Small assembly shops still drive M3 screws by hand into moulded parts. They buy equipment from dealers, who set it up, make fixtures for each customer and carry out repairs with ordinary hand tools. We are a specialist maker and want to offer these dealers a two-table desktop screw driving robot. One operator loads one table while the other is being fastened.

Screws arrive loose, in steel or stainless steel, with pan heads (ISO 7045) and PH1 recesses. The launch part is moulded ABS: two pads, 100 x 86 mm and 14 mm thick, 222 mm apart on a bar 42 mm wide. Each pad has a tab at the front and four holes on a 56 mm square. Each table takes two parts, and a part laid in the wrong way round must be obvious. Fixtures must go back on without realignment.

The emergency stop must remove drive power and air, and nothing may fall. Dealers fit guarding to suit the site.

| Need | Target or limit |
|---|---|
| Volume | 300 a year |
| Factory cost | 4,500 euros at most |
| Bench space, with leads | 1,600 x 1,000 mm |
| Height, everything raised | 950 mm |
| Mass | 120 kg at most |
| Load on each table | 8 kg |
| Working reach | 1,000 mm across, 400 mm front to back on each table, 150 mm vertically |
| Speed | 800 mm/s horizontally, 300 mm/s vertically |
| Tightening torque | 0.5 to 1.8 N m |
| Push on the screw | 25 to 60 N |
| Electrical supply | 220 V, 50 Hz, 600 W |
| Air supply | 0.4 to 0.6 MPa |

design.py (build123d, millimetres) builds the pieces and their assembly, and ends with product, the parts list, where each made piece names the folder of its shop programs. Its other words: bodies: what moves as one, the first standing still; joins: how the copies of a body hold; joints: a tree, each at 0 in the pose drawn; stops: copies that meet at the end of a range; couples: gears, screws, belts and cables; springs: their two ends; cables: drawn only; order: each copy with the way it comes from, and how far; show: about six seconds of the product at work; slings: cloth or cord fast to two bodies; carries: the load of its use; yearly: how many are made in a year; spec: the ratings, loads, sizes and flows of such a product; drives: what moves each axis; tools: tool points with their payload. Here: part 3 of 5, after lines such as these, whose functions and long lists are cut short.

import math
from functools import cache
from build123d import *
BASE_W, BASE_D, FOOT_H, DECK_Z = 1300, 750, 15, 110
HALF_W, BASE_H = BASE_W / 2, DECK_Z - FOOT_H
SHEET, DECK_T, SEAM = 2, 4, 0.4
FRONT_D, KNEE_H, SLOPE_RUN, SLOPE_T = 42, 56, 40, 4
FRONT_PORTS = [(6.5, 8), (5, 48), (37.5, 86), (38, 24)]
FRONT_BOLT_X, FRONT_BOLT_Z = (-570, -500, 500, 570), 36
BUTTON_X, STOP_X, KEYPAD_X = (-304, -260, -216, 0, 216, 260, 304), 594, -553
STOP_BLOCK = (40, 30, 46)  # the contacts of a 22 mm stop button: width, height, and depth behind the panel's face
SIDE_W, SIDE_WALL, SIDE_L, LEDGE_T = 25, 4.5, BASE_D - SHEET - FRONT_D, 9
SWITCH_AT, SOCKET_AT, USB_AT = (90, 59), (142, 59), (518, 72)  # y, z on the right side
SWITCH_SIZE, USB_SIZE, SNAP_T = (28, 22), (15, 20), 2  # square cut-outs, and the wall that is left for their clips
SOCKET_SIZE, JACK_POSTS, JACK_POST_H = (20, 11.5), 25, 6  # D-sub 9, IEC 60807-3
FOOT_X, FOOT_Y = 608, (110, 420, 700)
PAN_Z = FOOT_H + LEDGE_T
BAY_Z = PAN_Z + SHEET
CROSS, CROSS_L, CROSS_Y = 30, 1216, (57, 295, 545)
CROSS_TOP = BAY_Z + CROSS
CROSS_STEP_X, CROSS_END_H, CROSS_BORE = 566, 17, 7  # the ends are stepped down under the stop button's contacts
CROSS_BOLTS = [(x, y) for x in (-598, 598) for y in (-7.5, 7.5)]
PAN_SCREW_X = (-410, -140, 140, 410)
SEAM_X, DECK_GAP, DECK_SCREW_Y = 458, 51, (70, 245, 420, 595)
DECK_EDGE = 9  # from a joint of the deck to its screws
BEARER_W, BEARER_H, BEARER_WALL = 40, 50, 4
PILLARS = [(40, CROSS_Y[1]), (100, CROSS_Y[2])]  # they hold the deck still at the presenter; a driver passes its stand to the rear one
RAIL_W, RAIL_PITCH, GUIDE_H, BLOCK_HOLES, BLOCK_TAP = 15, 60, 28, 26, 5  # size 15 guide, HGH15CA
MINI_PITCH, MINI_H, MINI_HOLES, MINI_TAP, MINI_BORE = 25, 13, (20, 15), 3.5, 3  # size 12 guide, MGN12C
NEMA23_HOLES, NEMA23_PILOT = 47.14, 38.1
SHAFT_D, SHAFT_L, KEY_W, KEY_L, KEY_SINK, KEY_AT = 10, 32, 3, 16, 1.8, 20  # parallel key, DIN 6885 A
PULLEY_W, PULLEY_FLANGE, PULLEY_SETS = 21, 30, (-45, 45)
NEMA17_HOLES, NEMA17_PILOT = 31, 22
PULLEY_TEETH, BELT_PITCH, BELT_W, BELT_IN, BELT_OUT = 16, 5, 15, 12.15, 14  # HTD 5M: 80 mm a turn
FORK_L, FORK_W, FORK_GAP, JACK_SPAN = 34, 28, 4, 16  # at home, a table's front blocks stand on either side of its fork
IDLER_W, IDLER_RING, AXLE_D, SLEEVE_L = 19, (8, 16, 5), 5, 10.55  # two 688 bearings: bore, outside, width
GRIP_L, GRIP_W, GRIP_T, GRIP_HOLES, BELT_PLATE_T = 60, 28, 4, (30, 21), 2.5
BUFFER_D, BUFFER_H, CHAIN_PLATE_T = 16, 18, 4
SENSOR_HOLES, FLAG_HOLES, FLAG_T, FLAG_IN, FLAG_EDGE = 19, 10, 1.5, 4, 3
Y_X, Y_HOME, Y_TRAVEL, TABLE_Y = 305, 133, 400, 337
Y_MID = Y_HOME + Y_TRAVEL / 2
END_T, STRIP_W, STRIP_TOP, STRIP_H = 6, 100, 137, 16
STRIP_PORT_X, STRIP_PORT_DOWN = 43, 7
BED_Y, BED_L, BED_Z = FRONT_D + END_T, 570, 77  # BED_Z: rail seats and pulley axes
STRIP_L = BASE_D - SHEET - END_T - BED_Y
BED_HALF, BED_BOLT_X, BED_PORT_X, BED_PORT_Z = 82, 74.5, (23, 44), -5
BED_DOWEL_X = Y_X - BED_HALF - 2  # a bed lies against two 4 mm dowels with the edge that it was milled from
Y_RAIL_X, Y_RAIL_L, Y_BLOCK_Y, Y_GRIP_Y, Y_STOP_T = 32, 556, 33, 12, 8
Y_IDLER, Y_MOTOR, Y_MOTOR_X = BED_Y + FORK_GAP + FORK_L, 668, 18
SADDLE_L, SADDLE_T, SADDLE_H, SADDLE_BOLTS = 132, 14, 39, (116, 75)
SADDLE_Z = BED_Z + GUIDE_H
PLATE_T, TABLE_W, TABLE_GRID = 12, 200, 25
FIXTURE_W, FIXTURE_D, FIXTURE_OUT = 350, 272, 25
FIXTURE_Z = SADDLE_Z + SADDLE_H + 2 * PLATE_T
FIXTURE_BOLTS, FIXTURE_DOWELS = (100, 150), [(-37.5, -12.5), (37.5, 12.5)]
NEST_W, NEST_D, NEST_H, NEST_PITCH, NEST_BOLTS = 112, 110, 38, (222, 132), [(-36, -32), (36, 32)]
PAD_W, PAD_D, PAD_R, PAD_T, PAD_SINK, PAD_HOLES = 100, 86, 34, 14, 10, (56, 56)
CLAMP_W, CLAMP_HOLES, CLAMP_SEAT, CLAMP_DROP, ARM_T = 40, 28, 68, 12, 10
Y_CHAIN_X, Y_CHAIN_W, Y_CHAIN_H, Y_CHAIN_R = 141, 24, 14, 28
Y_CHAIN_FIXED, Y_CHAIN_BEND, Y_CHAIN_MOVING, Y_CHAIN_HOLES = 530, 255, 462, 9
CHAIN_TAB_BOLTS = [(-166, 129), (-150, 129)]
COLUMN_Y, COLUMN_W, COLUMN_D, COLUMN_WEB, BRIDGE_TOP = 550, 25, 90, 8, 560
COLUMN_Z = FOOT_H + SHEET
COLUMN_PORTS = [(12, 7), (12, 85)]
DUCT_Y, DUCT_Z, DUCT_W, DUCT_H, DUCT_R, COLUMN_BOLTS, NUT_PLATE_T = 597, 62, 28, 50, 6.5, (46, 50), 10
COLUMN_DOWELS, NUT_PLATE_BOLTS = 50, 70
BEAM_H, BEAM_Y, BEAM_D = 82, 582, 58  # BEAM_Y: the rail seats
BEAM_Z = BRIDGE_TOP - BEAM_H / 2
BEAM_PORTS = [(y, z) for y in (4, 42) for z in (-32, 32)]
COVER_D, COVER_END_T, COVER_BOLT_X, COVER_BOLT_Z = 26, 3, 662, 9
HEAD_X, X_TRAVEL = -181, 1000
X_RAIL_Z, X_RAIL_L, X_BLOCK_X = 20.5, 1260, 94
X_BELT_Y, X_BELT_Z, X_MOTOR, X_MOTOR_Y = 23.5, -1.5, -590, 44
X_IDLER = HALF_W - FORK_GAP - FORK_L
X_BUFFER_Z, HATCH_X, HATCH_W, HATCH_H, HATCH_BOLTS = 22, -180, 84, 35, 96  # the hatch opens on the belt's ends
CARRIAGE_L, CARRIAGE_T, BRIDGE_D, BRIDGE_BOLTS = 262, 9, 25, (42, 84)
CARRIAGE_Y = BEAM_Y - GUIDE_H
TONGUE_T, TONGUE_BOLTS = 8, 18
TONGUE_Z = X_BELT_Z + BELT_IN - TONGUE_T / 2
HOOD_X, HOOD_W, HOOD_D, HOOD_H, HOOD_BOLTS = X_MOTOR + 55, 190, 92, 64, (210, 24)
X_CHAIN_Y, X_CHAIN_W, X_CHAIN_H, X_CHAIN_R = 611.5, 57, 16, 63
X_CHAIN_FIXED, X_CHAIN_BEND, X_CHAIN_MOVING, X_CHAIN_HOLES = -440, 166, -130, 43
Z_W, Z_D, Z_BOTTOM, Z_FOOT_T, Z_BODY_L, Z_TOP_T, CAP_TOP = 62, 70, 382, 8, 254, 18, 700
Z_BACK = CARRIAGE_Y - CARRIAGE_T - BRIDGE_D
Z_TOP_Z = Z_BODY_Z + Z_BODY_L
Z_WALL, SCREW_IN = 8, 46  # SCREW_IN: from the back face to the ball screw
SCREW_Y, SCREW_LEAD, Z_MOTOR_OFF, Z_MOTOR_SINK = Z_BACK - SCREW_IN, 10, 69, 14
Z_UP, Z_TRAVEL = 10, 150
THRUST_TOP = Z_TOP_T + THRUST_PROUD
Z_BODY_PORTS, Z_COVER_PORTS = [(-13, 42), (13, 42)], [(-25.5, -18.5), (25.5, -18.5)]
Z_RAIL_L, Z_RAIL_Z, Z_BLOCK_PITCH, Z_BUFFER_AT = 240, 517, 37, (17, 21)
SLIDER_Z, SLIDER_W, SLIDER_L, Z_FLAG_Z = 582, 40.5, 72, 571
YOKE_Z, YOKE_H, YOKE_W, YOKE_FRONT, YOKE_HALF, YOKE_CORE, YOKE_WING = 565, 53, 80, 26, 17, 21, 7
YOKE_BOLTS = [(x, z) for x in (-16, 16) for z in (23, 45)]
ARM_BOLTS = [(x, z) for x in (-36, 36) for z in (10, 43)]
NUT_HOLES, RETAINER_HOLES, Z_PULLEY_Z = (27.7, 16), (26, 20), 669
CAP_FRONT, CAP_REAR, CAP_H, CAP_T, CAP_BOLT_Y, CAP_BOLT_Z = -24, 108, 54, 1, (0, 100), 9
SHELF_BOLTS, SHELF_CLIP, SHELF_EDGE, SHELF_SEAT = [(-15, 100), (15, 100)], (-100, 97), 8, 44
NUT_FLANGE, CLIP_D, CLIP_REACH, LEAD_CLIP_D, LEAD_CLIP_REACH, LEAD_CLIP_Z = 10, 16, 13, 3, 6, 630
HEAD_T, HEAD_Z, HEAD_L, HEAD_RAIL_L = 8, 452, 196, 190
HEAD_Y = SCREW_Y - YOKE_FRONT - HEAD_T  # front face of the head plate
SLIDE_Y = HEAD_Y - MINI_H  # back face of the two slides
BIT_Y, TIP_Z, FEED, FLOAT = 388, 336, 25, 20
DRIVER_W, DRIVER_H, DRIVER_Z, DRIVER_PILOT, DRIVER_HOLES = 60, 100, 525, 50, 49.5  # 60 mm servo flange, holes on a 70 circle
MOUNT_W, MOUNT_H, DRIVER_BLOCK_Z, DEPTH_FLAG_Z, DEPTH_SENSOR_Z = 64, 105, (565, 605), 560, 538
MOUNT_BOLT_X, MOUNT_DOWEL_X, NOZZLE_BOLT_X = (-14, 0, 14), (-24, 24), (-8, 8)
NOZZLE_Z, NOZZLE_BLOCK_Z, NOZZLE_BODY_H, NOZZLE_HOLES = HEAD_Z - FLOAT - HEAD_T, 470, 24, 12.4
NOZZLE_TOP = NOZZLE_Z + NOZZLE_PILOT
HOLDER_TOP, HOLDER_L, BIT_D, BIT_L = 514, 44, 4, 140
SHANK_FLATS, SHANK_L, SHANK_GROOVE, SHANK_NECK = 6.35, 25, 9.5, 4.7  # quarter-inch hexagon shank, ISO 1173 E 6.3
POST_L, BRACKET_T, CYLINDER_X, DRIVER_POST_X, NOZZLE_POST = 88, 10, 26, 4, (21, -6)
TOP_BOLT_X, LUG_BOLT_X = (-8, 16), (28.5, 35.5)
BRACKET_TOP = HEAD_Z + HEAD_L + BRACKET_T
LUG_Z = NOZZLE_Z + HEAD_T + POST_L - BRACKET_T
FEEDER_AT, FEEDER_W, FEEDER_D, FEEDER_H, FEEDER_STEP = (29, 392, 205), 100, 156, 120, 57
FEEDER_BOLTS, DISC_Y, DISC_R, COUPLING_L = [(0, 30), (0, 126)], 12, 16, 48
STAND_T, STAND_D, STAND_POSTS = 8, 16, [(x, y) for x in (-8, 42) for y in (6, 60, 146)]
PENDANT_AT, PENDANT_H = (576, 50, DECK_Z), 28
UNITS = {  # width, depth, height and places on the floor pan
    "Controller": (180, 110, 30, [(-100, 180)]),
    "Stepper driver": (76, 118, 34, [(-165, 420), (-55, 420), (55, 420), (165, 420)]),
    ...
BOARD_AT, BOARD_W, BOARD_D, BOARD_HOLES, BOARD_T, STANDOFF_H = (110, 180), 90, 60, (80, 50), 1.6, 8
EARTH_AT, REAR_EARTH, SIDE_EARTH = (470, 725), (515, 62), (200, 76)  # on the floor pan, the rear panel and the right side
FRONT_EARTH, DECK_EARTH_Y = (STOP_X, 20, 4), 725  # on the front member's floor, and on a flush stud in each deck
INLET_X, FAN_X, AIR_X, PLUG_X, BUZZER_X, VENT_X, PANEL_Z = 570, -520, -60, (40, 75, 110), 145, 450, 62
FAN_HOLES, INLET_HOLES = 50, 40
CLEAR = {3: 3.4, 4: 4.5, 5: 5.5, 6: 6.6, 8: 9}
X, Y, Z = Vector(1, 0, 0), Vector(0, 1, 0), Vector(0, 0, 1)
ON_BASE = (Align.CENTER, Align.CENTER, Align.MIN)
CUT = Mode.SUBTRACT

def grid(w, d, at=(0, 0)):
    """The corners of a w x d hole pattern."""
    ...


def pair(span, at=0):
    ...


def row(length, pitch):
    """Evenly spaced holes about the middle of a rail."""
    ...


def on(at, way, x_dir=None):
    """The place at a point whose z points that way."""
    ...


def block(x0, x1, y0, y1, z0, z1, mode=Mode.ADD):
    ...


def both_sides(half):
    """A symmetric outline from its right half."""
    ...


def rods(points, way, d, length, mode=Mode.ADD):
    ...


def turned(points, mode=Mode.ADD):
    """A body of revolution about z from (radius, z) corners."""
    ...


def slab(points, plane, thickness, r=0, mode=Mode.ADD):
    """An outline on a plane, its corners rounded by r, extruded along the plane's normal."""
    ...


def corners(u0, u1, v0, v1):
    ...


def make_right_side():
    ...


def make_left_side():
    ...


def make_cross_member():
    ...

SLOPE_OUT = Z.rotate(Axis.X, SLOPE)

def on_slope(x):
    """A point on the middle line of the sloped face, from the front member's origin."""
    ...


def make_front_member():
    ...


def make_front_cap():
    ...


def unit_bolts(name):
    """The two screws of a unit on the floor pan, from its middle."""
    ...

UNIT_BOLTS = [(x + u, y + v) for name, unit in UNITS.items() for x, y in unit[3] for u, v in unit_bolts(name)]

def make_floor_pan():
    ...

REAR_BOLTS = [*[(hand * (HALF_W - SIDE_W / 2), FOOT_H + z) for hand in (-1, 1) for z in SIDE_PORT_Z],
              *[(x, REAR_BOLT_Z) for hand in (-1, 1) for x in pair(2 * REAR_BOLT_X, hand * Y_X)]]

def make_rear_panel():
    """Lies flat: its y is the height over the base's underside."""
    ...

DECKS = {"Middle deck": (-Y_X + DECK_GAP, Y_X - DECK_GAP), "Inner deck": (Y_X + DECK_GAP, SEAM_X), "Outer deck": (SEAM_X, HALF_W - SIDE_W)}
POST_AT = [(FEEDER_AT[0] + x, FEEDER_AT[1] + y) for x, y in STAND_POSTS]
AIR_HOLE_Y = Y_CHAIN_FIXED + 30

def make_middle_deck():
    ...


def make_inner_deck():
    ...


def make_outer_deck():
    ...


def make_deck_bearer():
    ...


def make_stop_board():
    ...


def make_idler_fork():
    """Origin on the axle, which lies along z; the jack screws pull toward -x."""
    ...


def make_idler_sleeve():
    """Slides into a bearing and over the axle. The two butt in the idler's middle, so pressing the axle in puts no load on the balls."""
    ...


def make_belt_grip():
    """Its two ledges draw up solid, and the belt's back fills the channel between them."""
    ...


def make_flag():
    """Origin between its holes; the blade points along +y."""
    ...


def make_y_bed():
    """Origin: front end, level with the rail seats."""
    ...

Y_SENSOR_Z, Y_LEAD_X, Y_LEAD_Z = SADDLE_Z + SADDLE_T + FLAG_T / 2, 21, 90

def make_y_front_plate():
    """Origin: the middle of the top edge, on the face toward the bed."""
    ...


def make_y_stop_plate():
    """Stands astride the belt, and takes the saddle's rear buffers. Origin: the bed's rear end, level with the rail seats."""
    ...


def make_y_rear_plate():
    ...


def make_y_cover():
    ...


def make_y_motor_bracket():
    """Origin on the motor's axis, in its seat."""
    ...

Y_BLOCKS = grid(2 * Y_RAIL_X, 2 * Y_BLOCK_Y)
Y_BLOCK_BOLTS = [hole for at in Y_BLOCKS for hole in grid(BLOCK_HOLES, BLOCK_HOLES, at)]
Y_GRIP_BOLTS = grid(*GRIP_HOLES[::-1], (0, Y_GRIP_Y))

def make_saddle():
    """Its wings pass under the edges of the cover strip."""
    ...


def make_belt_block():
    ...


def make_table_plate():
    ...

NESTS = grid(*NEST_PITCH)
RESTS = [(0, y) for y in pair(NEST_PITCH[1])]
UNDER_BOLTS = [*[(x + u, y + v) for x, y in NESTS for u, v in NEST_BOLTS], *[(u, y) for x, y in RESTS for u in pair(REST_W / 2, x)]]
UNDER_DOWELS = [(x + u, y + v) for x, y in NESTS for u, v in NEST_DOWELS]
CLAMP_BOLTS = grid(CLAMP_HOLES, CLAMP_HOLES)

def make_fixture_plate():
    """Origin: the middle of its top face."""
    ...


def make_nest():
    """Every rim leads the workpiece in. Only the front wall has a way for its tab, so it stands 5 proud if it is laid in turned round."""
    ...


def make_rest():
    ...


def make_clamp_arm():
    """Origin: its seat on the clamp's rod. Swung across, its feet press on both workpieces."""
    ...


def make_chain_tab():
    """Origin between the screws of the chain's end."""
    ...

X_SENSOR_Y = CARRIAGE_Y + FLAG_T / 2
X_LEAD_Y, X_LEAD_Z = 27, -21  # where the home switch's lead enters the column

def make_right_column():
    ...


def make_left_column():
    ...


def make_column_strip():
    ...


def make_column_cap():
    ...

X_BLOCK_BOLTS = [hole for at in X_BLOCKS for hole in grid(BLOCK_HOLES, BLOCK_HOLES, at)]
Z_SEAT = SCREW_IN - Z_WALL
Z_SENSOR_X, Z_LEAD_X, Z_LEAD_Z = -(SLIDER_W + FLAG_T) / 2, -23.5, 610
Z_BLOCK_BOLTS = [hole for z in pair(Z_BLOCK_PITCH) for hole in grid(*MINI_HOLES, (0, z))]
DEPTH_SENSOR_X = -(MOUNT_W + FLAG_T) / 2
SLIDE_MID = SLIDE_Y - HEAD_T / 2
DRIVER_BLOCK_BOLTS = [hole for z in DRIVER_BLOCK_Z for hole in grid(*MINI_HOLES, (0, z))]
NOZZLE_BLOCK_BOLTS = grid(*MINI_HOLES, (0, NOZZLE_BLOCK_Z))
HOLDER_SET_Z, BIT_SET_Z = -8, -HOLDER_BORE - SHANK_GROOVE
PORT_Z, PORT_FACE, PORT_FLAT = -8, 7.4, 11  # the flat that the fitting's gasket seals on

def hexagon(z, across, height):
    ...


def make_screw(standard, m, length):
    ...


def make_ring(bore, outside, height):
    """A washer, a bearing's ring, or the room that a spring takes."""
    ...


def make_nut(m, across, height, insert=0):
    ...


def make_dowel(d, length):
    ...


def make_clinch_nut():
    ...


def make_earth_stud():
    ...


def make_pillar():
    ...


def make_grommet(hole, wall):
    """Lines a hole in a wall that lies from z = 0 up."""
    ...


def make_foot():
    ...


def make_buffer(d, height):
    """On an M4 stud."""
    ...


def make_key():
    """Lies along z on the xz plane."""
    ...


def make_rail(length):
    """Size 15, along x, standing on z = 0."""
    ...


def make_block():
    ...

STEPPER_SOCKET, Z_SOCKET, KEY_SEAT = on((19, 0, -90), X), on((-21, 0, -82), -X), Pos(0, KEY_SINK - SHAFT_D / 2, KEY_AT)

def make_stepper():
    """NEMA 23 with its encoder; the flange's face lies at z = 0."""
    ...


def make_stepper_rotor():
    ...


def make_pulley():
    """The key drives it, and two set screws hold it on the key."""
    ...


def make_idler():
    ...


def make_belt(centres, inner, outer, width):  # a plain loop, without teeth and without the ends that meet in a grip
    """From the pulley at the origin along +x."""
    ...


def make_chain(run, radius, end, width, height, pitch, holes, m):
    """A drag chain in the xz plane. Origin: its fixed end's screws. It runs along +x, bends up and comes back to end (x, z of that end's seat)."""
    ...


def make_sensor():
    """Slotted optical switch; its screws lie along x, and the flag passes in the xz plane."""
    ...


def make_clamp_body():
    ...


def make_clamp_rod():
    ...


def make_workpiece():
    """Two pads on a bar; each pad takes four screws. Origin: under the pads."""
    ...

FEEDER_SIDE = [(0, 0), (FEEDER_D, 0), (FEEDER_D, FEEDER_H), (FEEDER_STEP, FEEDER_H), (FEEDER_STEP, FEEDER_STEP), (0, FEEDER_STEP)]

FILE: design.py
def make_presenter():
    """Hopper, rail, brush and hold-down plate. Origin: the middle of its lower front edge."""
    half, top = FEEDER_W / 2 - 4, FEEDER_STEP
    with BuildPart() as p:
        slab(FEEDER_SIDE, Plane.YZ.offset(-half), 2 * half, 3)
        block(6 - half, half - 6, 72, FEEDER_D - 8, 40, FEEDER_H, CUT)  # hopper
        block(-8, 8, top - 4, 73, top, top + 14, CUT)  # the rail's gate
        block(-5, 5, 31, 140, 39, top + 4)  # rail
        block(-1.6, 1.6, 31, 140, top - 8, top + 4, CUT)
        rods([(16, 70, 90)], Y, 6, 80)  # brush
        block(10, 22, 84, 124, 70, 96)
        block(-3, 22, 33, 52, top + 7, top + 8.5)  # hold-down plate on its bracket
        block(12, 22, 33, 52, top - 1, top + 7)
        rods([(17, y, top + 8.5) for y in (37, 48)], Z, 5.5, 3)
        block(-20, 20, -8, 4, top - 22, top)  # nose under the disc
        rods([(x, -8, top - 12) for x in (-12, 12)], -Y, 5.5, 3)
        block(-3, 3, -8, -1, top - 14, top, CUT)
        for hand in (-1, 1):
            block(hand * 21, hand * 30, 4, 14, top - 1, top + 8)  # screw-ready light barrier
        rods([(x, 0, 10) for x in (-34, 34)], -Y, 6, 1.5)
        block(2, 40, top, top + 1, 84, 112, CUT)  # for the counter
        rods([(0, DISC_Y, top)], -Z, 6.06, 20, CUT)
        rods([(x, y, 0) for x, y in FEEDER_BOLTS], Z, 4, 10, CUT)
    return p.part


def make_presenter_side():
    with BuildPart() as p:
        slab(FEEDER_SIDE, Plane.YZ.offset(-2), 4, 3)
        for x in (-2, 1.2):
            slab(corners(18, 64, 24, 46), Plane.YZ.offset(x), 0.8, 2, CUT)
    return p.part


def make_presenter_lid():
    with BuildPart() as p:
        slab(corners(-43, 43, 68, FEEDER_D - 4), Plane.XY, 2, 3)
        rods([(22, 140, 2)], Z, 9, 6)
    return p.part


def make_presenter_disc():
    with BuildPart() as p:
        turned([(0, -19.95), (3, -19.95), (3, 0.05), (DISC_R + 2, 0.05), (DISC_R + 2, 4), (4, 4), (4, 6), (0, 6)])
        with PolarLocations(DISC_R + 1.4, 4):
            Box(6, 3.2, 10, mode=CUT)
    return p.part


def make_pane(w, d):
    with BuildPart() as p:
        Box(w, d, 1, align=ON_BASE)
    return p.part


def make_pendant():
    """Origin: the middle of its lower front edge."""
    with BuildPart() as p:
        slab(both_sides([(41, 0), (41, 100), (55, 122), (55, 198)]), Plane.XY, PENDANT_H, 9)
        fillet(p.edges().group_by(Axis.Z)[-1] + p.edges().group_by(Axis.Z)[0], 4)
        block(-32, 32, 8, 104, PENDANT_H - 1, PENDANT_H, CUT)
        block(-41, 41, 127, 185, PENDANT_H - 2, PENDANT_H, CUT)
        rods([(34, 116, PENDANT_H - 1)], Z, 8, 2.5)
        slab(both_sides([(7, -26), (9, -20), (9, -12), (16, -12), (16, 1)]), Plane.XY.offset(7), 14, 0.5)  # the lead's plug
        rods([(x, -12, 14) for x in pair(JACK_POSTS)], -Y, 5.5, 14)  # its thumb screws
    return p.part


def make_keys(w, d, columns, rows, pitch):
    """A membrane keypad."""
    with BuildPart() as p:
        Box(w, d, 1, align=ON_BASE)
        with BuildSketch(Plane.XY.offset(1)):
            with GridLocations(*pitch, columns, rows):
                RectangleRounded(pitch[0] - 3, pitch[1] - 3, 1.5)
        extrude(amount=0.6)
    return p.part


def make_button():
    """16 mm metal push button; the panel's face lies at z = 0."""
    with BuildPart() as p:
        turned([(0, -26), (6, -26), (6, -16), (8, -16), (8, 0), (9.5, 0), (9, 2), (6.5, 2), (6.5, 1), (6, 1), (6, 2.5), (0, 2.5)])
    return p.part


def make_stop_button():
    with BuildPart() as p:
        turned([(0, -22), (10, -22), (10, -14), (11, -14), (11, 0), (14, 0), (14, 6), (9, 6), (9, 11), (16, 11), (16, 20), (6, 21), (6, 20), (0, 20)])
        fillet(p.edges().filter_by(GeomType.CIRCLE).filter_by(lambda e: e.radius > 15).sort_by(Axis.Z)[-1], 3)
    return p.part


def make_stop_contacts():
    """Two contact blocks on the carrier that clips on the button's neck."""
    with BuildPart() as p:
        slab(corners(*pair(STOP_BLOCK[0]), *pair(STOP_BLOCK[1])), Plane.XY.offset(-STOP_BLOCK[2]), STOP_BLOCK[2] - 14, 2)
        rods([(0, 0, -14)], -Z, 20, 8, CUT)
        block(-5, 5, *pair(STOP_BLOCK[1]), -STOP_BLOCK[2], -26, CUT)
    return p.part


def snap_body(w, h):
    """A square body behind a bezel, with a spring clip on each side."""
    block(*pair(w - 0.2), *pair(h - 0.2), -20, 0)
    block(*pair(w - 6), *pair(h - 6), -28, -20)  # its terminals
    slab(corners(*pair(w + 4), *pair(h + 4)), Plane.XY, 2, 1)
    for hand in (-1, 1):
        block(hand * (w / 2 - 2.2), hand * (w / 2 - 1.1), -h / 2, h / 2, -16, -0.5, CUT)
        slab([(hand * (w / 2 - 0.3), -SNAP_T - 0.05), (hand * (w / 2 + 0.5), -SNAP_T - 0.05), (hand * (w / 2 - 0.3), -SNAP_T - 4.5)], Plane.XZ.offset(-2), 4)


def make_power_switch():
    with BuildPart() as p:
        snap_body(*SWITCH_SIZE)
        slab([(-11, 2), (11, 2), (11, 7), (0, 4), (-11, 3)], Plane.XZ.offset(-8), 16)
    return p.part


def make_usb_port():
    with BuildPart() as p:
        snap_body(*USB_SIZE)
        block(-2.6, 2.6, -6.3, 6.3, -8, 2, CUT)  # USB A
    return p.part


def d_shell(grow):
    return both_sides([(7.2 + grow, -3.95 - grow), (8.6 + grow, 3.95 + grow)])


def make_pendant_socket():
    """D-sub 9. Its flange lies on the panel."""
    with BuildPart() as p:
        slab(corners(*pair(19.3), *pair(10.7)), Plane.XY.offset(-8), 8, 2.2)
        slab(corners(*pair(30.8), *pair(12.5)), Plane.XY, 1, 1)
        slab(d_shell(0), Plane.XY.offset(1), JACK_POST_H, 2.5)
        rods([(x, 0, 0) for x in pair(JACK_POSTS)], Z, 3.1, 1, CUT)
    return p.part


def make_jack_post():
    with BuildPart() as p:
        hexagon(0, 5, JACK_POST_H)
        rods([(0, 0, 0)], -Z, 3, 6)
        rods([(0, 0, JACK_POST_H)], -Z, 3, 5, CUT)
    return p.part


PLUG_HOOD = both_sides([(16, 0), (16, 12), (9, 12), (9, 24), (7, 32)])


def make_pendant_plug():
    with BuildPart() as p:
        slab(PLUG_HOOD, Plane.XZ.offset(-7.5), 15, 0.5)
        for grow, mode in ((0.6, Mode.ADD), (0.1, CUT)):
            slab(d_shell(grow), Plane.XY.offset(-5.8), 5.8, 2.5 + grow, mode)
        rods([(0, 0, 32)], Z, 9, 11)
        rods([(x, 0, 0) for x in pair(JACK_POSTS)], Z, 3.2, 12, CUT)
    return p.part


def make_thumb_screw():
    with BuildPart() as p:
        turned([(0, -16), (1.5, -16), (1.5, 0), (2.4, 0), (2.4, 6), (2.9, 6), (2.9, 16), (0, 16)])
    return p.part


def make_lead_coupling():
    """An in-line round plug and socket, joined by their ring nut."""
    half = [(9.5, 5), (7.5, 5), (7.5, 18), (4, COUPLING_L / 2), (0, COUPLING_L / 2)]
    with BuildPart() as p:
        turned([*half, *[(r, -z) for r, z in reversed(half)]])
    return p.part


def make_inlet():  # IEC 60320 C14
    with BuildPart() as p:
        slab(corners(-14, 14, -10.2, 10.2), Plane.XY.offset(-36), 36, 2)
        slab(corners(-25, 25, -12, 12), Plane.XY, 3, 6)
        slab(both_sides([(12, -8), (12, 3), (7, 8)]), Plane.XY.offset(-14), 17, mode=CUT)
        with Locations((-7, -2, -14), (7, -2, -14), (0, 2, -14)):
            Box(2, 4, 13, align=ON_BASE)
        rods([(x, 0, 0) for x in pair(INLET_HOLES)], Z, 3.4, 3, CUT)
    return p.part


def make_round_plug():
    """GX16 socket with its keyed plug in it."""
    with BuildPart() as p:
        turned([(0, -12), (8, -12), (8, 0), (9.5, 0), (9.5, 2), (8, 2), (8, 4), (9, 4), (9, 13), (7, 13), (7, 28), (4, 34), (0, 34)])
    return p.part


def make_buzzer():
    with BuildPart() as p:
        turned([(0, -28), (7, -28), (7, -14), (8, -14), (8, 0), (10, 0), (10, 8), (8, 10), (0, 10)])
    return p.part


def make_regulator():
    """Filter-regulator on a bulkhead nipple; its y points up."""
    with BuildPart() as p:
        turned([(0, -16), (8, -16), (8, 0), (11, 0), (11, 6), (0, 6)])
        block(-13, 13, -12, 12, 6, 34)
        rods([(0, 12, 20)], Y, 22, 26)
        rods([(0, -12, 20)], -Y, 24, 36)
        rods([(13, 0, 20)], X, 26, 12)
        rods([(0, 0, 34)], Z, 14, 14)
        rods([(0, 0, 48)], -Z, 8, 12, CUT)  # 8 mm supply tube
    return p.part


def make_fan():
    with BuildPart() as p:
        slab(corners(-30, 30, -30, 30), Plane.XY, 20, 4)
        turned(corners(13, 28, 0, 20), CUT)
        with Locations((0, 0, 10)):
            with PolarLocations(20.5, 7):
                Box(17, 1.2, 14, rotation=(40, 0, 0))
        rods([(x, y, 0) for x, y in grid(FAN_HOLES, FAN_HOLES)], Z, CLEAR[4], 20, CUT)
    return p.part


def make_unit(name):
    """A cased unit on two ears, with terminals on both ends, and fins or valves on top."""
    w, d, h, _ = UNITS[name]
    with BuildPart() as p:
        block(*pair(w), *pair(d - 20), 0, h)
        block(*pair(w - 8), *pair(d), 0, 22)
        for x, y in unit_bolts(name):
            block(*pair(12, x), *pair(14, y), 0, 2)
        rods([(x, y, 0) for x, y in unit_bolts(name)], Z, CLEAR[4], 2, CUT)
        with Locations(*[(x, 0, h) for x in row(w - 8, 22 if name == "Valve block" else 10)]):
            Box(3, d - 30, 8, mode=CUT)
    return p.part


def make_earth_lug():
    with BuildPart() as p:
        turned(corners(2.15, 4.5, 0, 1))
        block(-2, 2, 3.5, 12, 0, 1)
        block(-2, 2, 8, 16, 0, 4)
    return p.part


# ================================================================ Places. Lists of two are left, right; lists of three are Y1, Y2, X.
def each(frames, places):
    return [frame * place for frame in frames for place in places]


def spots(points, way=Z, x_dir=None):
    return [on(point, way, x_dir) for point in points]


HANDS = (-1, 1)
FRONT = Pos(0, 0, FOOT_H)
REAR = on((0, BASE_D, 0), -Y, X)  # its y is the height; its z points into the base
MODULES = [Pos(hand * Y_X, 0, 0) for hand in HANDS]
SADDLES = each(MODULES, [Pos(0, TABLE_Y, SADDLE_Z)])
TABLES = [saddle * Pos(0, 0, SADDLE_H) * Rot(0, 0, turn) for saddle, turn in zip(SADDLES, (180, 0))]
FIXTURES = each(TABLES, [Pos(FIXTURE_OUT, 0, 2 * PLATE_T)])
Y_CHAINS = spots([(hand * Y_CHAIN_X, Y_CHAIN_FIXED, DECK_Z) for hand in HANDS], Z, -Y)
Y_CHAIN_END = (Y_CHAIN_FIXED - Y_CHAIN_MOVING, FIXTURE_Z + CHAIN_PLATE_T - DECK_Z)
BEAM = Pos(0, BEAM_Y, BEAM_Z)
CARRIAGE = Pos(HEAD_X, CARRIAGE_Y, BEAM_Z)
X_CHAIN = Pos(X_CHAIN_FIXED, X_CHAIN_Y, BRIDGE_TOP)
X_CHAIN_END = (HEAD_X + X_CHAIN_MOVING - X_CHAIN_FIXED, Z_TOP_Z - BRIDGE_TOP)
SCREW = Pos(HEAD_X, SCREW_Y, 0)
Z_TOP = SCREW * Pos(0, 0, Z_TOP_Z)
Z_MOTOR = Z_TOP * Pos(0, Z_MOTOR_OFF, Z_MOTOR_SINK)
Z_PULLEYS = [SCREW * Pos(0, y, Z_PULLEY_Z) for y in (0, Z_MOTOR_OFF)]
HEAD = Pos(HEAD_X, HEAD_Y, 0)
SLIDE = Pos(HEAD_X, SLIDE_Y, 0)
BIT = Pos(HEAD_X, BIT_Y, 0)
PORT = BIT * on((-PORT_FACE, 0, NOZZLE_TOP + PORT_Z), -X)
PORT_MOUTH = (PORT * Pos(0, 0, 17)).position
CYLINDER = Pos(HEAD_X + CYLINDER_X, SLIDE_MID, BRACKET_TOP)
POSTS = [Pos(HEAD_X + DRIVER_POST_X, SLIDE_MID, DRIVER_Z + MOUNT_H), HEAD * Pos(*NOZZLE_POST, NOZZLE_Z + HEAD_T)]
FEEDER = Pos(*FEEDER_AT)
PENDANT = Pos(*PENDANT_AT)
MOTORS = [*each(MODULES, [on((Y_MOTOR_X, Y_MOTOR, BED_Z), -X, -Y)]), BEAM * on((X_MOTOR, X_MOTOR_Y, X_BELT_Z), -Y, X)]
PULLEYS = [motor * Pos(0, 0, out) for motor, out in zip(MOTORS, (Y_MOTOR_X, Y_MOTOR_X, X_MOTOR_Y - X_BELT_Y))]
FORKS = [*each(MODULES, [on((0, Y_IDLER, BED_Z), X, Y)]), BEAM * on((X_IDLER, X_BELT_Y, X_BELT_Z), Y, -X)]
JACKS = [fork * on((-FORK_L - FORK_GAP - wall, 0, 0), -X, Z) for fork, wall in zip(FORKS, (END_T, END_T, COLUMN_WEB))]
TONGUE = BEAM * Pos(HEAD_X, X_BELT_Y, X_BELT_Z + BELT_IN)
SENSORS = [*each(MODULES, [on((0, BED_Y, Y_SENSOR_Z), Y, X)]), on((-HALF_W, X_SENSOR_Y, BEAM_Z), X, -Z),  # home of Y1, Y2, X and Z, and screw depth
           SCREW * on((Z_SENSOR_X, Z_SEAT, Z_FLAG_Z + Z_UP), -Y, Z), HEAD * on((DEPTH_SENSOR_X, 0, DEPTH_SENSOR_Z), -Y, Z)]
FLAGS = [*each(SADDLES, [on((0, FLAG_EDGE - SADDLE_L / 2, SADDLE_T), Z, -X)]), CARRIAGE * on((FLAG_EDGE - CARRIAGE_L / 2, 0, 0), Y, -Z),
         SCREW * on((-SLIDER_W / 2, Z_SEAT - MINI_H - FLAG_IN, Z_FLAG_Z), -X, Z), SLIDE * on((-MOUNT_W / 2, -FLAG_IN, DEPTH_FLAG_Z), -X, Z)]
BUTTONS = each([FRONT], spots([on_slope(x) for x in BUTTON_X], SLOPE_OUT, X))
STOP = FRONT * on(on_slope(STOP_X), SLOPE_OUT, X)
SWITCH, SOCKET, USB = (on((HALF_W, y, z), X, Y) for y, z in (SWITCH_AT, SOCKET_AT, USB_AT))
REAR_UNITS = spots([(x, BASE_D, PANEL_Z) for x in (*PLUG_X, BUZZER_X, AIR_X)], Y, -X)
INLET = on((INLET_X, BASE_D, PANEL_Z), Y, -X)
DECK_PLACES = {name: [Pos(hand * sum(span) / 2, FRONT_D, DECK_Z - DECK_T) for hand in (HANDS if sum(span) else (1,))] for name, span in DECKS.items()}
FAN_BOLTS = each([REAR], spots([(x, z, 0) for x, z in grid(FAN_HOLES, FAN_HOLES, (FAN_X, PANEL_Z))]))
DECK_STUDS = [at * on((0, DECK_EARTH_Y - FRONT_D, DECK_T), -Z, Y if at.position.X < UNITS["Earth bar"][3][0][0] else -Y) for places in DECK_PLACES.values() for at in places]
EARTHS = [on((*EARTH_AT, BAY_Z), Z, Y), REAR * on((*REAR_EARTH, SHEET), Z, Y), on((HALF_W - SIDE_W, *SIDE_EARTH), -X, Z), FRONT * on(FRONT_EARTH, Z, Y), *each(DECK_STUDS, [Pos(0, 0, DECK_T)])]
BUFFERS = [*each(SADDLES, [on((x, end * SADDLE_L / 2, SADDLE_T / 2), Y * end) for end in HANDS for x in pair(2 * Y_RAIL_X)]),
           *each([CARRIAGE], [on((end * CARRIAGE_L / 2, -CARRIAGE_T / 2, z), X * end) for end in HANDS for z in pair(2 * X_BUFFER_Z)])]
IDLER_RINGS = each(FORKS, [Pos(0, 0, z) for z in (-IDLER_W / 2, IDLER_W / 2 - IDLER_RING[2])])
HATCH = BEAM * on((HATCH_X, BEAM_D, 0), Y, X)
CAP_BOLTS = each([Z_TOP], [on((hand * Z_W / 2, y, CAP_BOLT_Z), X * hand, -Y) for hand in HANDS for y in CAP_BOLT_Y])
CLIPS = [CAP_BOLTS[0], Z_TOP * on((*SHELF_CLIP, 0), Z, -X)]
LEAD_CLIP = HEAD * on((DEPTH_SENSOR_X, 0, LEAD_CLIP_Z), -Y, Z)
FERRITES = [on((PENDANT_AT[0], -16, 40), Z), on((722, 112, 8), -Y)]
COUPLING = on((122, 715, 153), (4, 1, -2))

CAP, BUTTON, SUNK, GRUB = "ISO4762", "ISO7380", "ISO10642", "ISO4026"
SCREWS = {  # standard, thread, length, and each place with its z out of the work
    "Cross screw": (CAP, 6, 20, spots([(x, at + y, BAY_Z + CROSS_END_H - CROSS_BORE) for at in CROSS_Y for x, y in CROSS_BOLTS])),
    "Pan screw": (BUTTON, 4, 10, spots([(x, y, PAN_Z) for y in CROSS_Y for x in PAN_SCREW_X], -Z)),
    "Unit screw": (CAP, 4, 8, spots([(x, y, BAY_Z + 2) for x, y in UNIT_BOLTS])),
    "Earth screw": (CAP, 4, 8, spots([(*EARTH_AT, BAY_Z + 1)])),
    "Rear earth screw": (BUTTON, 4, 10, [EARTHS[1] * on((0, 0, -SHEET), -Z)]),
    "Side earth screw": (CAP, 4, 6, [EARTHS[2] * Pos(0, 0, 1)]),
    "Front earth screw": (CAP, 4, 6, [EARTHS[3] * Pos(0, 0, 1)]),
    "Board screw": (BUTTON, 3, 6, spots([(x, y, PAN_Z + STANDOFF_H + BOARD_T) for x, y in grid(*BOARD_HOLES, BOARD_AT)])),
    "Front screw": (CAP, 6, 40, spots([(x, FRONT_D + CROSS, FRONT_BOLT_Z) for x in FRONT_BOLT_X], Y)),
    "Front cap screw": (BUTTON, 3, 8, [on((hand * HALF_W, y, FOOT_H + z), X * hand) for hand in HANDS for y, z in FRONT_PORTS]),
    "Rear screw": (BUTTON, 4, 10, spots([(x, BASE_D, z) for x, z in REAR_BOLTS], Y)),
    "Fan screw": (BUTTON, 4, 30, each(FAN_BOLTS, [on((0, 0, 0), -Z)])),
    "Inlet screw": (BUTTON, 3, 10, [INLET * Pos(x, 0, 3) for x in pair(INLET_HOLES)]),
    "Bearer screw": (CAP, 5, 14, spots([(x, y, CROSS_TOP + BEARER_WALL) for x in pair(2 * SEAM_X) for y in CROSS_Y])),
    "Deck screw": (SUNK, 4, 10, [at * Pos(x, y - FRONT_D, DECK_T) for name, (x0, x1) in DECKS.items() for at in DECK_PLACES[name] for x in pair(x1 - x0 - 2 * DECK_EDGE) for y in DECK_SCREW_Y]),
    "Pillar screw": (SUNK, 4, 10, spots([(x, y, DECK_Z) for x, y in PILLARS])),
    "Bed screw": (CAP, 5, 16, each(MODULES, spots([(x, y, CROSS_TOP + 5) for x in pair(2 * BED_BOLT_X) for y in CROSS_Y]))),
    "Y rail screw": (CAP, 4, 16, each(MODULES, spots([(x, Y_MID + y, BED_Z + 9.7) for x in pair(2 * Y_RAIL_X) for y in row(Y_RAIL_L, RAIL_PITCH)]))),
    "Y block screw": (CAP, 4, 14, each(SADDLES, spots([(x, y, SADDLE_T - 4.5) for x, y in Y_BLOCK_BOLTS]))),
    "Y grip screw": (CAP, 3, 30, each(SADDLES, spots([(x, y, SADDLE_T - 4) for x, y in Y_GRIP_BOLTS]))),
    "Y plate screw": (CAP, 5, 16, each(MODULES, spots([(x, FRONT_D, BED_Z + BED_PORT_Z) for x in pair(2 * BED_PORT_X[0])], -Y))),
    "Y stop screw": (CAP, 5, 16, each(MODULES, spots([(-x, BED_Y + BED_L + Y_STOP_T, BED_Z + BED_PORT_Z) for x in BED_PORT_X], Y))),
    "Y bracket screw": (CAP, 5, 25, each(MODULES, spots([(x, BED_Y + BED_L + Y_STOP_T + 8, BED_Z + BED_PORT_Z) for x in BED_PORT_X], Y))),
    "Y cover screw": (BUTTON, 3, 12, each(MODULES, [on((x, y, STRIP_TOP - STRIP_PORT_DOWN), way) for y, way in ((FRONT_D, -Y), (BASE_D - SHEET, Y)) for x in pair(2 * STRIP_PORT_X)])),
    "Motor screw": (CAP, 4, 10, each(MOTORS, spots([(x, y, -5) for x, y in grid(NEMA23_HOLES, NEMA23_HOLES)], -Z))),
    "Pulley screw": (GRUB, 4, 5, each(PULLEYS, [Rot(0, 0, angle) * on((0, SHAFT_D / 2 + 5, 0), Y) for angle in PULLEY_SETS])),
    "Jack screw": (CAP, 4, 20, each(JACKS, [Pos(x, 0, 0) for x in pair(JACK_SPAN)])),
    "Jack lock screw": (GRUB, 5, 10, each(FORKS, [on((-FORK_L - 10, 0, 0), -X)])),
    "Sensor screw": (BUTTON, 3, 8, each(SENSORS, [Pos(x, 0, 2.5) for x in pair(SENSOR_HOLES)])),
    "Flag screw": (BUTTON, 3, 6, each(FLAGS, [Pos(x, 0, FLAG_T) for x in pair(FLAG_HOLES)])),

    "Table screw": (CAP, 5, 16, each(TABLES, spots([(x, y, PLATE_T - 6) for x, y in grid(*SADDLE_BOLTS)]))),
    "Fixture screw": (CAP, 5, 16, each(FIXTURES, spots([(x, y, -6) for x, y in grid(*FIXTURE_BOLTS)]))),
    "Nest screw": (CAP, 5, 20, each(FIXTURES, spots([(x, y, 6 - PLATE_T) for x, y in UNDER_BOLTS], -Z))),
    "Clamp screw": (CAP, 5, 16, each(FIXTURES, spots([(x, y, 6 - PLATE_T) for x, y in CLAMP_BOLTS], -Z))),
    "Tab screw": (BUTTON, 4, 12, spots([(hand * (Y_X + FIXTURE_OUT + x), TABLE_Y + y, FIXTURE_Z + CHAIN_PLATE_T) for hand in HANDS for x, y in CHAIN_TAB_BOLTS])),
    "Y chain screw": (BUTTON, 3, 6, each(Y_CHAINS, spots([(x, y, z + 2) for x, z in ((0, 0), Y_CHAIN_END) for y in pair(Y_CHAIN_HOLES)]))),
    "Nut plate screw": (CAP, 4, 16, [on((hand * (HALF_W - SIDE_W - NUT_PLATE_T), y, DUCT_Z), X * -hand) for hand in HANDS for y in pair(NUT_PLATE_BOLTS, DUCT_Y)]),
    "Column screw": (CAP, 8, 45, [on((hand * (HALF_W + COLUMN_WEB), y, z), X * hand) for hand in HANDS for y, z in grid(*COLUMN_BOLTS, (DUCT_Y, DUCT_Z))]),
    "Beam screw": (CAP, 8, 25, [BEAM * on((hand * (HALF_W + COLUMN_WEB), y, z), X * hand) for hand in HANDS for y, z in BEAM_PORTS]),
    "Column cap screw": (BUTTON, 3, 8, [on((hand * (HALF_W + x), COLUMN_Y + y, z), way) for z, way in ((FOOT_H, -Z), (BRIDGE_TOP, Z)) for hand in HANDS for x, y in COLUMN_PORTS]),
    "Beam cover screw": (BUTTON, 4, 35, spots([(x, COLUMN_Y - COVER_D, z) for x, z in grid(2 * COVER_BOLT_X, 2 * COVER_BOLT_Z, (0, BEAM_Z))], -Y)),
    "Hood screw": (BUTTON, 3, 6, each([BEAM], spots([(x, BEAM_D + 1, z) for x, z in grid(*HOOD_BOLTS, (HOOD_X, X_BELT_Z))], Y))),
    "Hatch screw": (BUTTON, 3, 6, [HATCH * Pos(x, 0, SHEET) for x in pair(HATCH_BOLTS)]),
    "X rail screw": (CAP, 4, 16, each([BEAM], spots([(x, -9.7, z) for z in pair(2 * X_RAIL_Z) for x in row(X_RAIL_L, RAIL_PITCH)], -Y))),
    "X block screw": (CAP, 4, 10, each([CARRIAGE], spots([(x, 3.5 - CARRIAGE_T, z) for x, z in X_BLOCK_BOLTS], -Y))),
    "Tongue screw": (CAP, 4, 12, each([CARRIAGE], spots([(x, 3.5 - CARRIAGE_T, TONGUE_Z) for x in pair(TONGUE_BOLTS)], -Y))),
    "X grip screw": (CAP, 3, 10, each([TONGUE], spots([(x, y, 3.5 - TONGUE_T) for x, y in grid(*GRIP_HOLES)], -Z))),
    "X chain screw": (BUTTON, 3, 6, each([X_CHAIN], spots([(x, y, z + 2) for x, z in ((0, 0), X_CHAIN_END) for y in pair(X_CHAIN_HOLES)]))),
    "Bridge screw": (CAP, 5, 35, spots([(x, Z_BACK - Z_WALL + 5, z) for x, z in grid(*BRIDGE_BOLTS, (HEAD_X, BEAM_Z))], -Y)),
    "Z rail screw": (CAP, 3, 10, each([SCREW], spots([(0, Z_SEAT - 3.5, Z_RAIL_Z + z) for z in row(Z_RAIL_L, MINI_PITCH)], -Y))),
    "Z block screw": (BUTTON, 3, 8, each([SCREW], spots([(x, YOKE_HALF + MINI_BORE, SLIDER_Z + z) for x, z in Z_BLOCK_BOLTS], -Y))),
    "Yoke screw": (CAP, 4, 35, each([SCREW], spots([(x, 6 - YOKE_HALF, YOKE_Z + z) for x, z in YOKE_BOLTS], -Y))),
    "Ball nut screw": (CAP, 4, 16, each([SCREW], spots([(x, y, YOKE_Z - NUT_FLANGE) for x, y in grid(*NUT_HOLES)], -Z))),
    "Z foot screw": (BUTTON, 4, 16, each([SCREW], spots([(x, y, Z_BOTTOM) for x, y in Z_BODY_PORTS], -Z))),
    "Z cover foot screw": (BUTTON, 3, 16, each([SCREW], spots([(x, y, Z_BOTTOM) for x, y in Z_COVER_PORTS], -Z))),
    "Z top screw": (CAP, 4, 25, each([Z_TOP], spots([(x, y, Z_TOP_T) for x, y in Z_BODY_PORTS]))),
    "Z cover top screw": (CAP, 3, 25, each([Z_TOP], spots([(x, y, Z_TOP_T) for x, y in Z_COVER_PORTS]))),
    "Retainer screw": (CAP, 3, 8, each([Z_TOP], spots([(x, y, THRUST_TOP + SHEET) for x, y in grid(*RETAINER_HOLES)]))),
    "Z motor screw": (CAP, 3, 8, each([Z_MOTOR], spots([(x, y, Z_TOP_T - Z_MOTOR_SINK) for x, y in grid(NEMA17_HOLES, NEMA17_HOLES)]))),
    "Z pulley screw": (GRUB, 3, 5, [pulley * on((0, flat + 5, 3), Y) for pulley, flat in zip(Z_PULLEYS, (2.5, 2))]),
    "Cap screw": (BUTTON, 3, 8, [CLIPS[0] * Pos(0, 0, 1), *CAP_BOLTS[1:]]),
    "Shelf clip screw": (BUTTON, 3, 6, [CLIPS[1] * Pos(0, 0, 1)]),
    "Shelf screw": (BUTTON, 4, 10, each([Z_TOP], spots([(x, y, -CHAIN_PLATE_T) for x, y in SHELF_BOLTS], -Z))),
    "Head screw": (BUTTON, 4, 16, each([HEAD], spots([(x, 0, YOKE_Z + z) for x, z in ARM_BOLTS], -Y))),
    "Head rail screw": (CAP, 3, 10, each([HEAD], spots([(0, -3.5, HEAD_Z + HEAD_RAIL_L / 2 + z) for z in row(HEAD_RAIL_L, MINI_PITCH)], -Y))),
    "Lead clip screw": (BUTTON, 3, 8, [LEAD_CLIP * Pos(0, 0, 1)]),
    "Lug screw": (CAP, 3, 16, each([HEAD], spots([(x, 2 * NOZZLE_POST[1] + 3, LUG_Z + BRACKET_T / 2) for x in LUG_BOLT_X], -Y))),
    "Bracket screw": (CAP, 4, 16, each([HEAD], spots([(x, HEAD_T / 2, BRACKET_TOP) for x in TOP_BOLT_X]))),
    "Driver block screw": (CAP, 3, 8, each([SLIDE], spots([(x, MINI_BORE - HEAD_T, z) for x, z in DRIVER_BLOCK_BOLTS], -Y))),
    "Driver shelf screw": (BUTTON, 4, 16, each([SLIDE], spots([(x, -HEAD_T / 2, DRIVER_Z - HEAD_T) for x in MOUNT_BOLT_X], -Z))),
    "Driver screw": (CAP, 4, 12, each([BIT], spots([(x, y, DRIVER_Z - 4) for x, y in grid(DRIVER_HOLES, DRIVER_HOLES)], -Z))),
    "Holder screw": (GRUB, 4, 4, [BIT * on((0, 10.5, HOLDER_TOP + HOLDER_SET_Z), Y)]),
    "Bit screw": (GRUB, 3, 5, [BIT * on((0, SHANK_NECK / 2 + 5, HOLDER_TOP + BIT_SET_Z), Y)]),
    "Nozzle block screw": (CAP, 3, 8, each([SLIDE], spots([(x, MINI_BORE - HEAD_T, z) for x, z in NOZZLE_BLOCK_BOLTS], -Y))),
    "Nozzle arm screw": (BUTTON, 4, 16, each([SLIDE], spots([(x, -HEAD_T / 2, NOZZLE_Z) for x in NOZZLE_BOLT_X], -Z))),
    "Nozzle body screw": (BUTTON, 3, 12, each([BIT], spots([(0, y, NOZZLE_Z + HEAD_T) for y in pair(NOZZLE_HOLES)]))),
    "Post foot screw": (CAP, 5, 14, spots([(x, y, DECK_Z - DECK_T) for x, y in POST_AT], -Z)),
    "Post top screw": (SUNK, 5, 16, each([FEEDER], spots([(x, y, 0) for x, y in STAND_POSTS]))),
    "Presenter screw": (BUTTON, 4, 16, each([FEEDER], spots([(x, y, -STAND_T) for x, y in FEEDER_BOLTS], -Z))),
}


def screws(name):
    return each(SCREWS[name][3], [make_screw(*SCREWS[name][:3])])


def units(name):
    return each([Pos(x, y, BAY_Z) for x, y in UNITS[name][3]], [make_unit(name)])


def placed(piece, frames, places=(Pos(),)):
    return [at * piece for at in each(frames, places)]


if __name__ == "__main__":
    assembly = Compound(children=[
        Pos(HALF_W, FRONT_D, FOOT_H) * make_right_side(),  # Right side-1
        Pos(-HALF_W, FRONT_D, FOOT_H) * make_left_side(),  # Left side-1
        Pos(0, FRONT_D, PAN_Z) * make_floor_pan(),  # Floor pan-1
        *placed(make_cross_member(), [Pos(0, y, BAY_Z) for y in CROSS_Y]),  # Cross member
        *placed(make_foot(), [Pos(x, y, FOOT_H) for x in pair(2 * FOOT_X) for y in FOOT_Y]),  # Foot
        FRONT * make_front_member(),  # Front member-1
        *placed(make_front_cap(), spots([(x, 0, FOOT_H) for x in (-HALF_W, HALF_W - SHEET)], X, Y)),  # Front cap
        REAR * Pos(0, FOOT_H, 0) * make_rear_panel(),  # Rear panel-1
        *placed(make_deck_bearer(), [Pos(x, BED_Y, CROSS_TOP) for x in pair(2 * SEAM_X)]),  # Deck bearer
        *placed(make_middle_deck(), DECK_PLACES["Middle deck"]),  # Middle deck
        *placed(make_grommet(16, DECK_T), [Pos(x, AIR_HOLE_Y, DECK_Z - DECK_T) for x in pair(2 * Y_CHAIN_X)]),  # Deck grommet
        *placed(make_inner_deck(), DECK_PLACES["Inner deck"]),  # Inner deck
        *placed(make_outer_deck(), DECK_PLACES["Outer deck"]),  # Outer deck
        *placed(make_button(), BUTTONS),  # Button
        *placed(make_nut(16, 19, 3), BUTTONS, [Pos(0, 0, -SLOPE_T - 3)]),  # Button nut
        STOP * make_stop_button(),  # Stop button-1
        STOP * Pos(0, 0, -SLOPE_T - 5) * make_ring(22, 27, 5),  # Stop button ring-1
        STOP * make_stop_contacts(),  # Stop contacts-1
        FRONT * on(on_slope(KEYPAD_X), SLOPE_OUT, X) * make_keys(132, 42, 7, 2, (17, 18)),  # Keypad-1
        SWITCH * make_power_switch(),  # Power switch-1
        SOCKET * make_pendant_socket(),  # Pendant socket-1
        USB * make_usb_port(),  # USB port-1
        *placed(make_jack_post(), [SOCKET * Pos(x, 0, 1) for x in pair(JACK_POSTS)]),  # Jack post
        SOCKET * Pos(0, 0, 1 + JACK_POST_H) * make_pendant_plug(),  # Pendant plug-1
        *placed(make_thumb_screw(), [SOCKET * Pos(x, 0, 13 + JACK_POST_H) for x in pair(JACK_POSTS)]),  # Thumb screw
        PENDANT * make_pendant(),  # Pendant-1
        PENDANT * Pos(0, 56, PENDANT_H - 1) * make_keys(64, 96, 5, 7, (12, 13)),  # Pendant keys-1
        PENDANT * Pos(0, 156, PENDANT_H - 2) * make_pane(82, 58),  # Pendant display-1
        *placed(make_ring(5.2, 15, 28), FERRITES),  # Ferrite
        COUPLING * make_lead_coupling(),  # Lead coupling-1
        INLET * make_inlet(),  # Mains inlet-1
        *placed(make_round_plug(), REAR_UNITS[:3]),  # Round plug
        REAR_UNITS[3] * make_buzzer(),  # Buzzer-1
        REAR_UNITS[4] * make_regulator(),  # Regulator-1
        *placed(make_nut(16, 19, 3), REAR_UNITS, [Pos(0, 0, -SHEET - 3)]),  # Panel nut
        REAR * Pos(FAN_X, PANEL_Z, SHEET) * make_fan(),  # Fan-1
        *placed(make_clinch_nut(), spots([(x, y, PAN_Z) for x, y in (*UNIT_BOLTS, EARTH_AT)], -Z)),  # Clinch nut
        *placed(make_ring(3, 4.2, STANDOFF_H), [Pos(x, y, PAN_Z) for x, y in grid(*BOARD_HOLES, BOARD_AT)]),  # Standoff
        Pos(*BOARD_AT, PAN_Z + STANDOFF_H) * make_stop_board(),  # Stop board-1
        *placed(make_earth_lug(), EARTHS),  # Earth lug
        *placed(make_earth_stud(), DECK_STUDS),  # Earth stud
        *placed(make_nut(4, 7, 3.2, 1.8), [EARTHS[1], *EARTHS[4:]], [Pos(0, 0, 1)]),  # Earth nut
        *placed(make_nut(4, 7, 3.2, 1.8), FAN_BOLTS, [Pos(0, 0, SHEET + 20)]),  # Fan nut
        *placed(make_nut(3, 5.5, 2.4, 1.6), [INLET], spots([(x, 0, -SHEET) for x in pair(INLET_HOLES)], -Z)),  # Inlet nut
        *placed(make_pillar(), [Pos(x, y, CROSS_TOP) for x, y in PILLARS]),  # Pillar
        *units("Controller"),  # Controller
        *units("Stepper driver"),  # Stepper driver
        *units("Spindle drive"),  # Spindle drive
        *units("Motor supply"),  # Motor supply
        *units("Logic supply"),  # Logic supply
        *units("Brake chopper"),  # Brake chopper
        *units("Safety relay"),  # Safety relay
        *units("Contactor"),  # Contactor
        *units("Earth bar"),  # Earth bar
        *units("Dump valve"),  # Dump valve
        *units("Valve block"),  # Valve block
        *units("Ejector"),  # Ejector
        *units("Feed regulator"),  # Feed regulator
        *placed(make_y_bed(), MODULES, [Pos(0, BED_Y, BED_Z)]),  # Y bed
        *placed(make_dowel(4, 16), [Pos(x, y, CROSS_TOP - 10) for x in pair(2 * BED_DOWEL_X) for y in CROSS_Y[::2]]),  # Bed dowel
        *placed(make_rail(Y_RAIL_L), MODULES, spots([(x, Y_MID, BED_Z) for x in pair(2 * Y_RAIL_X)], Z, Y)),  # Y rail
        *placed(make_y_front_plate(), MODULES, [Pos(0, BED_Y, STRIP_TOP)]),  # Y front plate
        *placed(make_grommet(6, END_T), MODULES, [on((Y_LEAD_X, FRONT_D, Y_LEAD_Z), Y)]),  # Y grommet
        *placed(make_y_rear_plate(), MODULES, [Pos(0, BED_Y + STRIP_L, STRIP_TOP)]),  # Y rear plate
        *placed(make_y_cover(), MODULES, [Pos(0, BED_Y, STRIP_TOP)]),  # Y cover
        *placed(make_y_stop_plate(), MODULES, [Pos(0, BED_Y + BED_L, BED_Z)]),  # Y stop plate
        *placed(make_y_motor_bracket(), MODULES, [Pos(Y_MOTOR_X, Y_MOTOR, BED_Z)]),  # Y motor bracket
        *placed(make_buffer(BUFFER_D, BUFFER_H), BUFFERS),  # Buffer
        *placed(make_stepper(), MOTORS),  # Stepper
        *placed(make_stepper_rotor(), MOTORS),  # Stepper rotor
        *placed(make_key(), MOTORS, [KEY_SEAT]),  # Shaft key
        *placed(make_pulley(), PULLEYS),  # Pulley
        *placed(make_idler_fork(), FORKS),  # Idler fork
        *placed(make_idler(), FORKS),  # Idler
        *placed(make_dowel(AXLE_D, FORK_W), FORKS, [Pos(0, 0, -FORK_W / 2)]),  # Idler axle
        *placed(make_ring(IDLER_RING[0], 10.6, IDLER_RING[2]), IDLER_RINGS),  # Idler inner ring
        *placed(make_ring(10.66, *IDLER_RING[1:]), IDLER_RINGS),  # Idler outer ring
        *placed(make_idler_sleeve(), FORKS, [on((0, 0, 0), Z * end) for end in HANDS]),  # Idler sleeve
        *placed(make_belt(Y_MOTOR - Y_IDLER, BELT_IN, BELT_OUT, BELT_W), PULLEYS[:2]),  # Y belt
        *placed(make_saddle(), SADDLES),  # Saddle
        *placed(make_block(), SADDLES, spots([(x, y, -GUIDE_H) for x, y in Y_BLOCKS], Z, Y)),  # Y block
        *placed(make_belt_block(), SADDLES, [on((0, Y_GRIP_Y, BELT_OUT - GUIDE_H), Z, Y)]),  # Belt block
        *placed(make_belt_grip(), SADDLES, [on((0, Y_GRIP_Y, BELT_IN - GRIP_T - GUIDE_H), Z, Y)]),  # Belt grip
        *placed(make_sensor(), SENSORS),  # Sensor
        *placed(make_flag(), FLAGS),  # Flag
        *placed(make_table_plate(), TABLES),  # Table plate
        *placed(make_dowel(6, 20), FIXTURES, [Pos(x, y, -22) for x, y in FIXTURE_DOWELS]),  # Table dowel
        *placed(make_fixture_plate(), FIXTURES),  # Fixture plate
        *placed(make_dowel(6, 20), FIXTURES, [Pos(x, y, -11) for x, y in UNDER_DOWELS]),  # Nest dowel
        *placed(make_nest(), [Pos(at.position) for at in each(FIXTURES, [Pos(x, y, 0) for x, y in NESTS])]),  # Nest
        *placed(make_rest(), FIXTURES, [Pos(x, y, 0) for x, y in RESTS]),  # Rest
        *placed(make_workpiece(), [Pos(at.position) for at in FIXTURES], [Pos(x, y, NEST_H - PAD_SINK) for x, y in RESTS]),  # Workpiece
        *placed(make_clamp_body(), FIXTURES),  # Swing clamp
        *placed(make_clamp_rod(), FIXTURES),  # Clamp rod
        *placed(make_clamp_arm(), FIXTURES, [Pos(0, 0, CLAMP_SEAT)]),  # Clamp arm
        *placed(make_nut(8, 13, 6.8), FIXTURES, [Pos(0, 0, CLAMP_SEAT + ARM_T)]),  # Clamp nut
        *placed(make_chain_tab(), [on((hand * Y_CHAIN_X, Y_CHAIN_MOVING, FIXTURE_Z + CHAIN_PLATE_T * (hand < 0)), Z * hand, X * hand) for hand in HANDS]),  # Chain tab
        *placed(make_chain(Y_CHAIN_FIXED - Y_CHAIN_BEND, Y_CHAIN_R, Y_CHAIN_END, Y_CHAIN_W, Y_CHAIN_H, 15, Y_CHAIN_HOLES, 3), Y_CHAINS),  # Y drag chain
        Pos(HALF_W, COLUMN_Y, COLUMN_Z) * make_right_column(),  # Right column-1
        Pos(-HALF_W, COLUMN_Y, COLUMN_Z) * make_left_column(),  # Left column-1
        on((-HALF_W, COLUMN_Y + X_LEAD_Y, BEAM_Z + X_LEAD_Z), -X) * make_grommet(6, COLUMN_WEB),  # X grommet-1
        *placed(make_column_strip(), [on((hand * (HALF_W + 21.2), DUCT_Y, COLUMN_Z), X * hand, Y * hand) for hand in HANDS]),  # Column strip
        *placed(make_column_cap(), [on((hand * HALF_W, COLUMN_Y, z + SHEET * (hand < 0)), Z * hand, X * hand) for z in (FOOT_H, BRIDGE_TOP - SHEET) for hand in HANDS]),  # Column cap
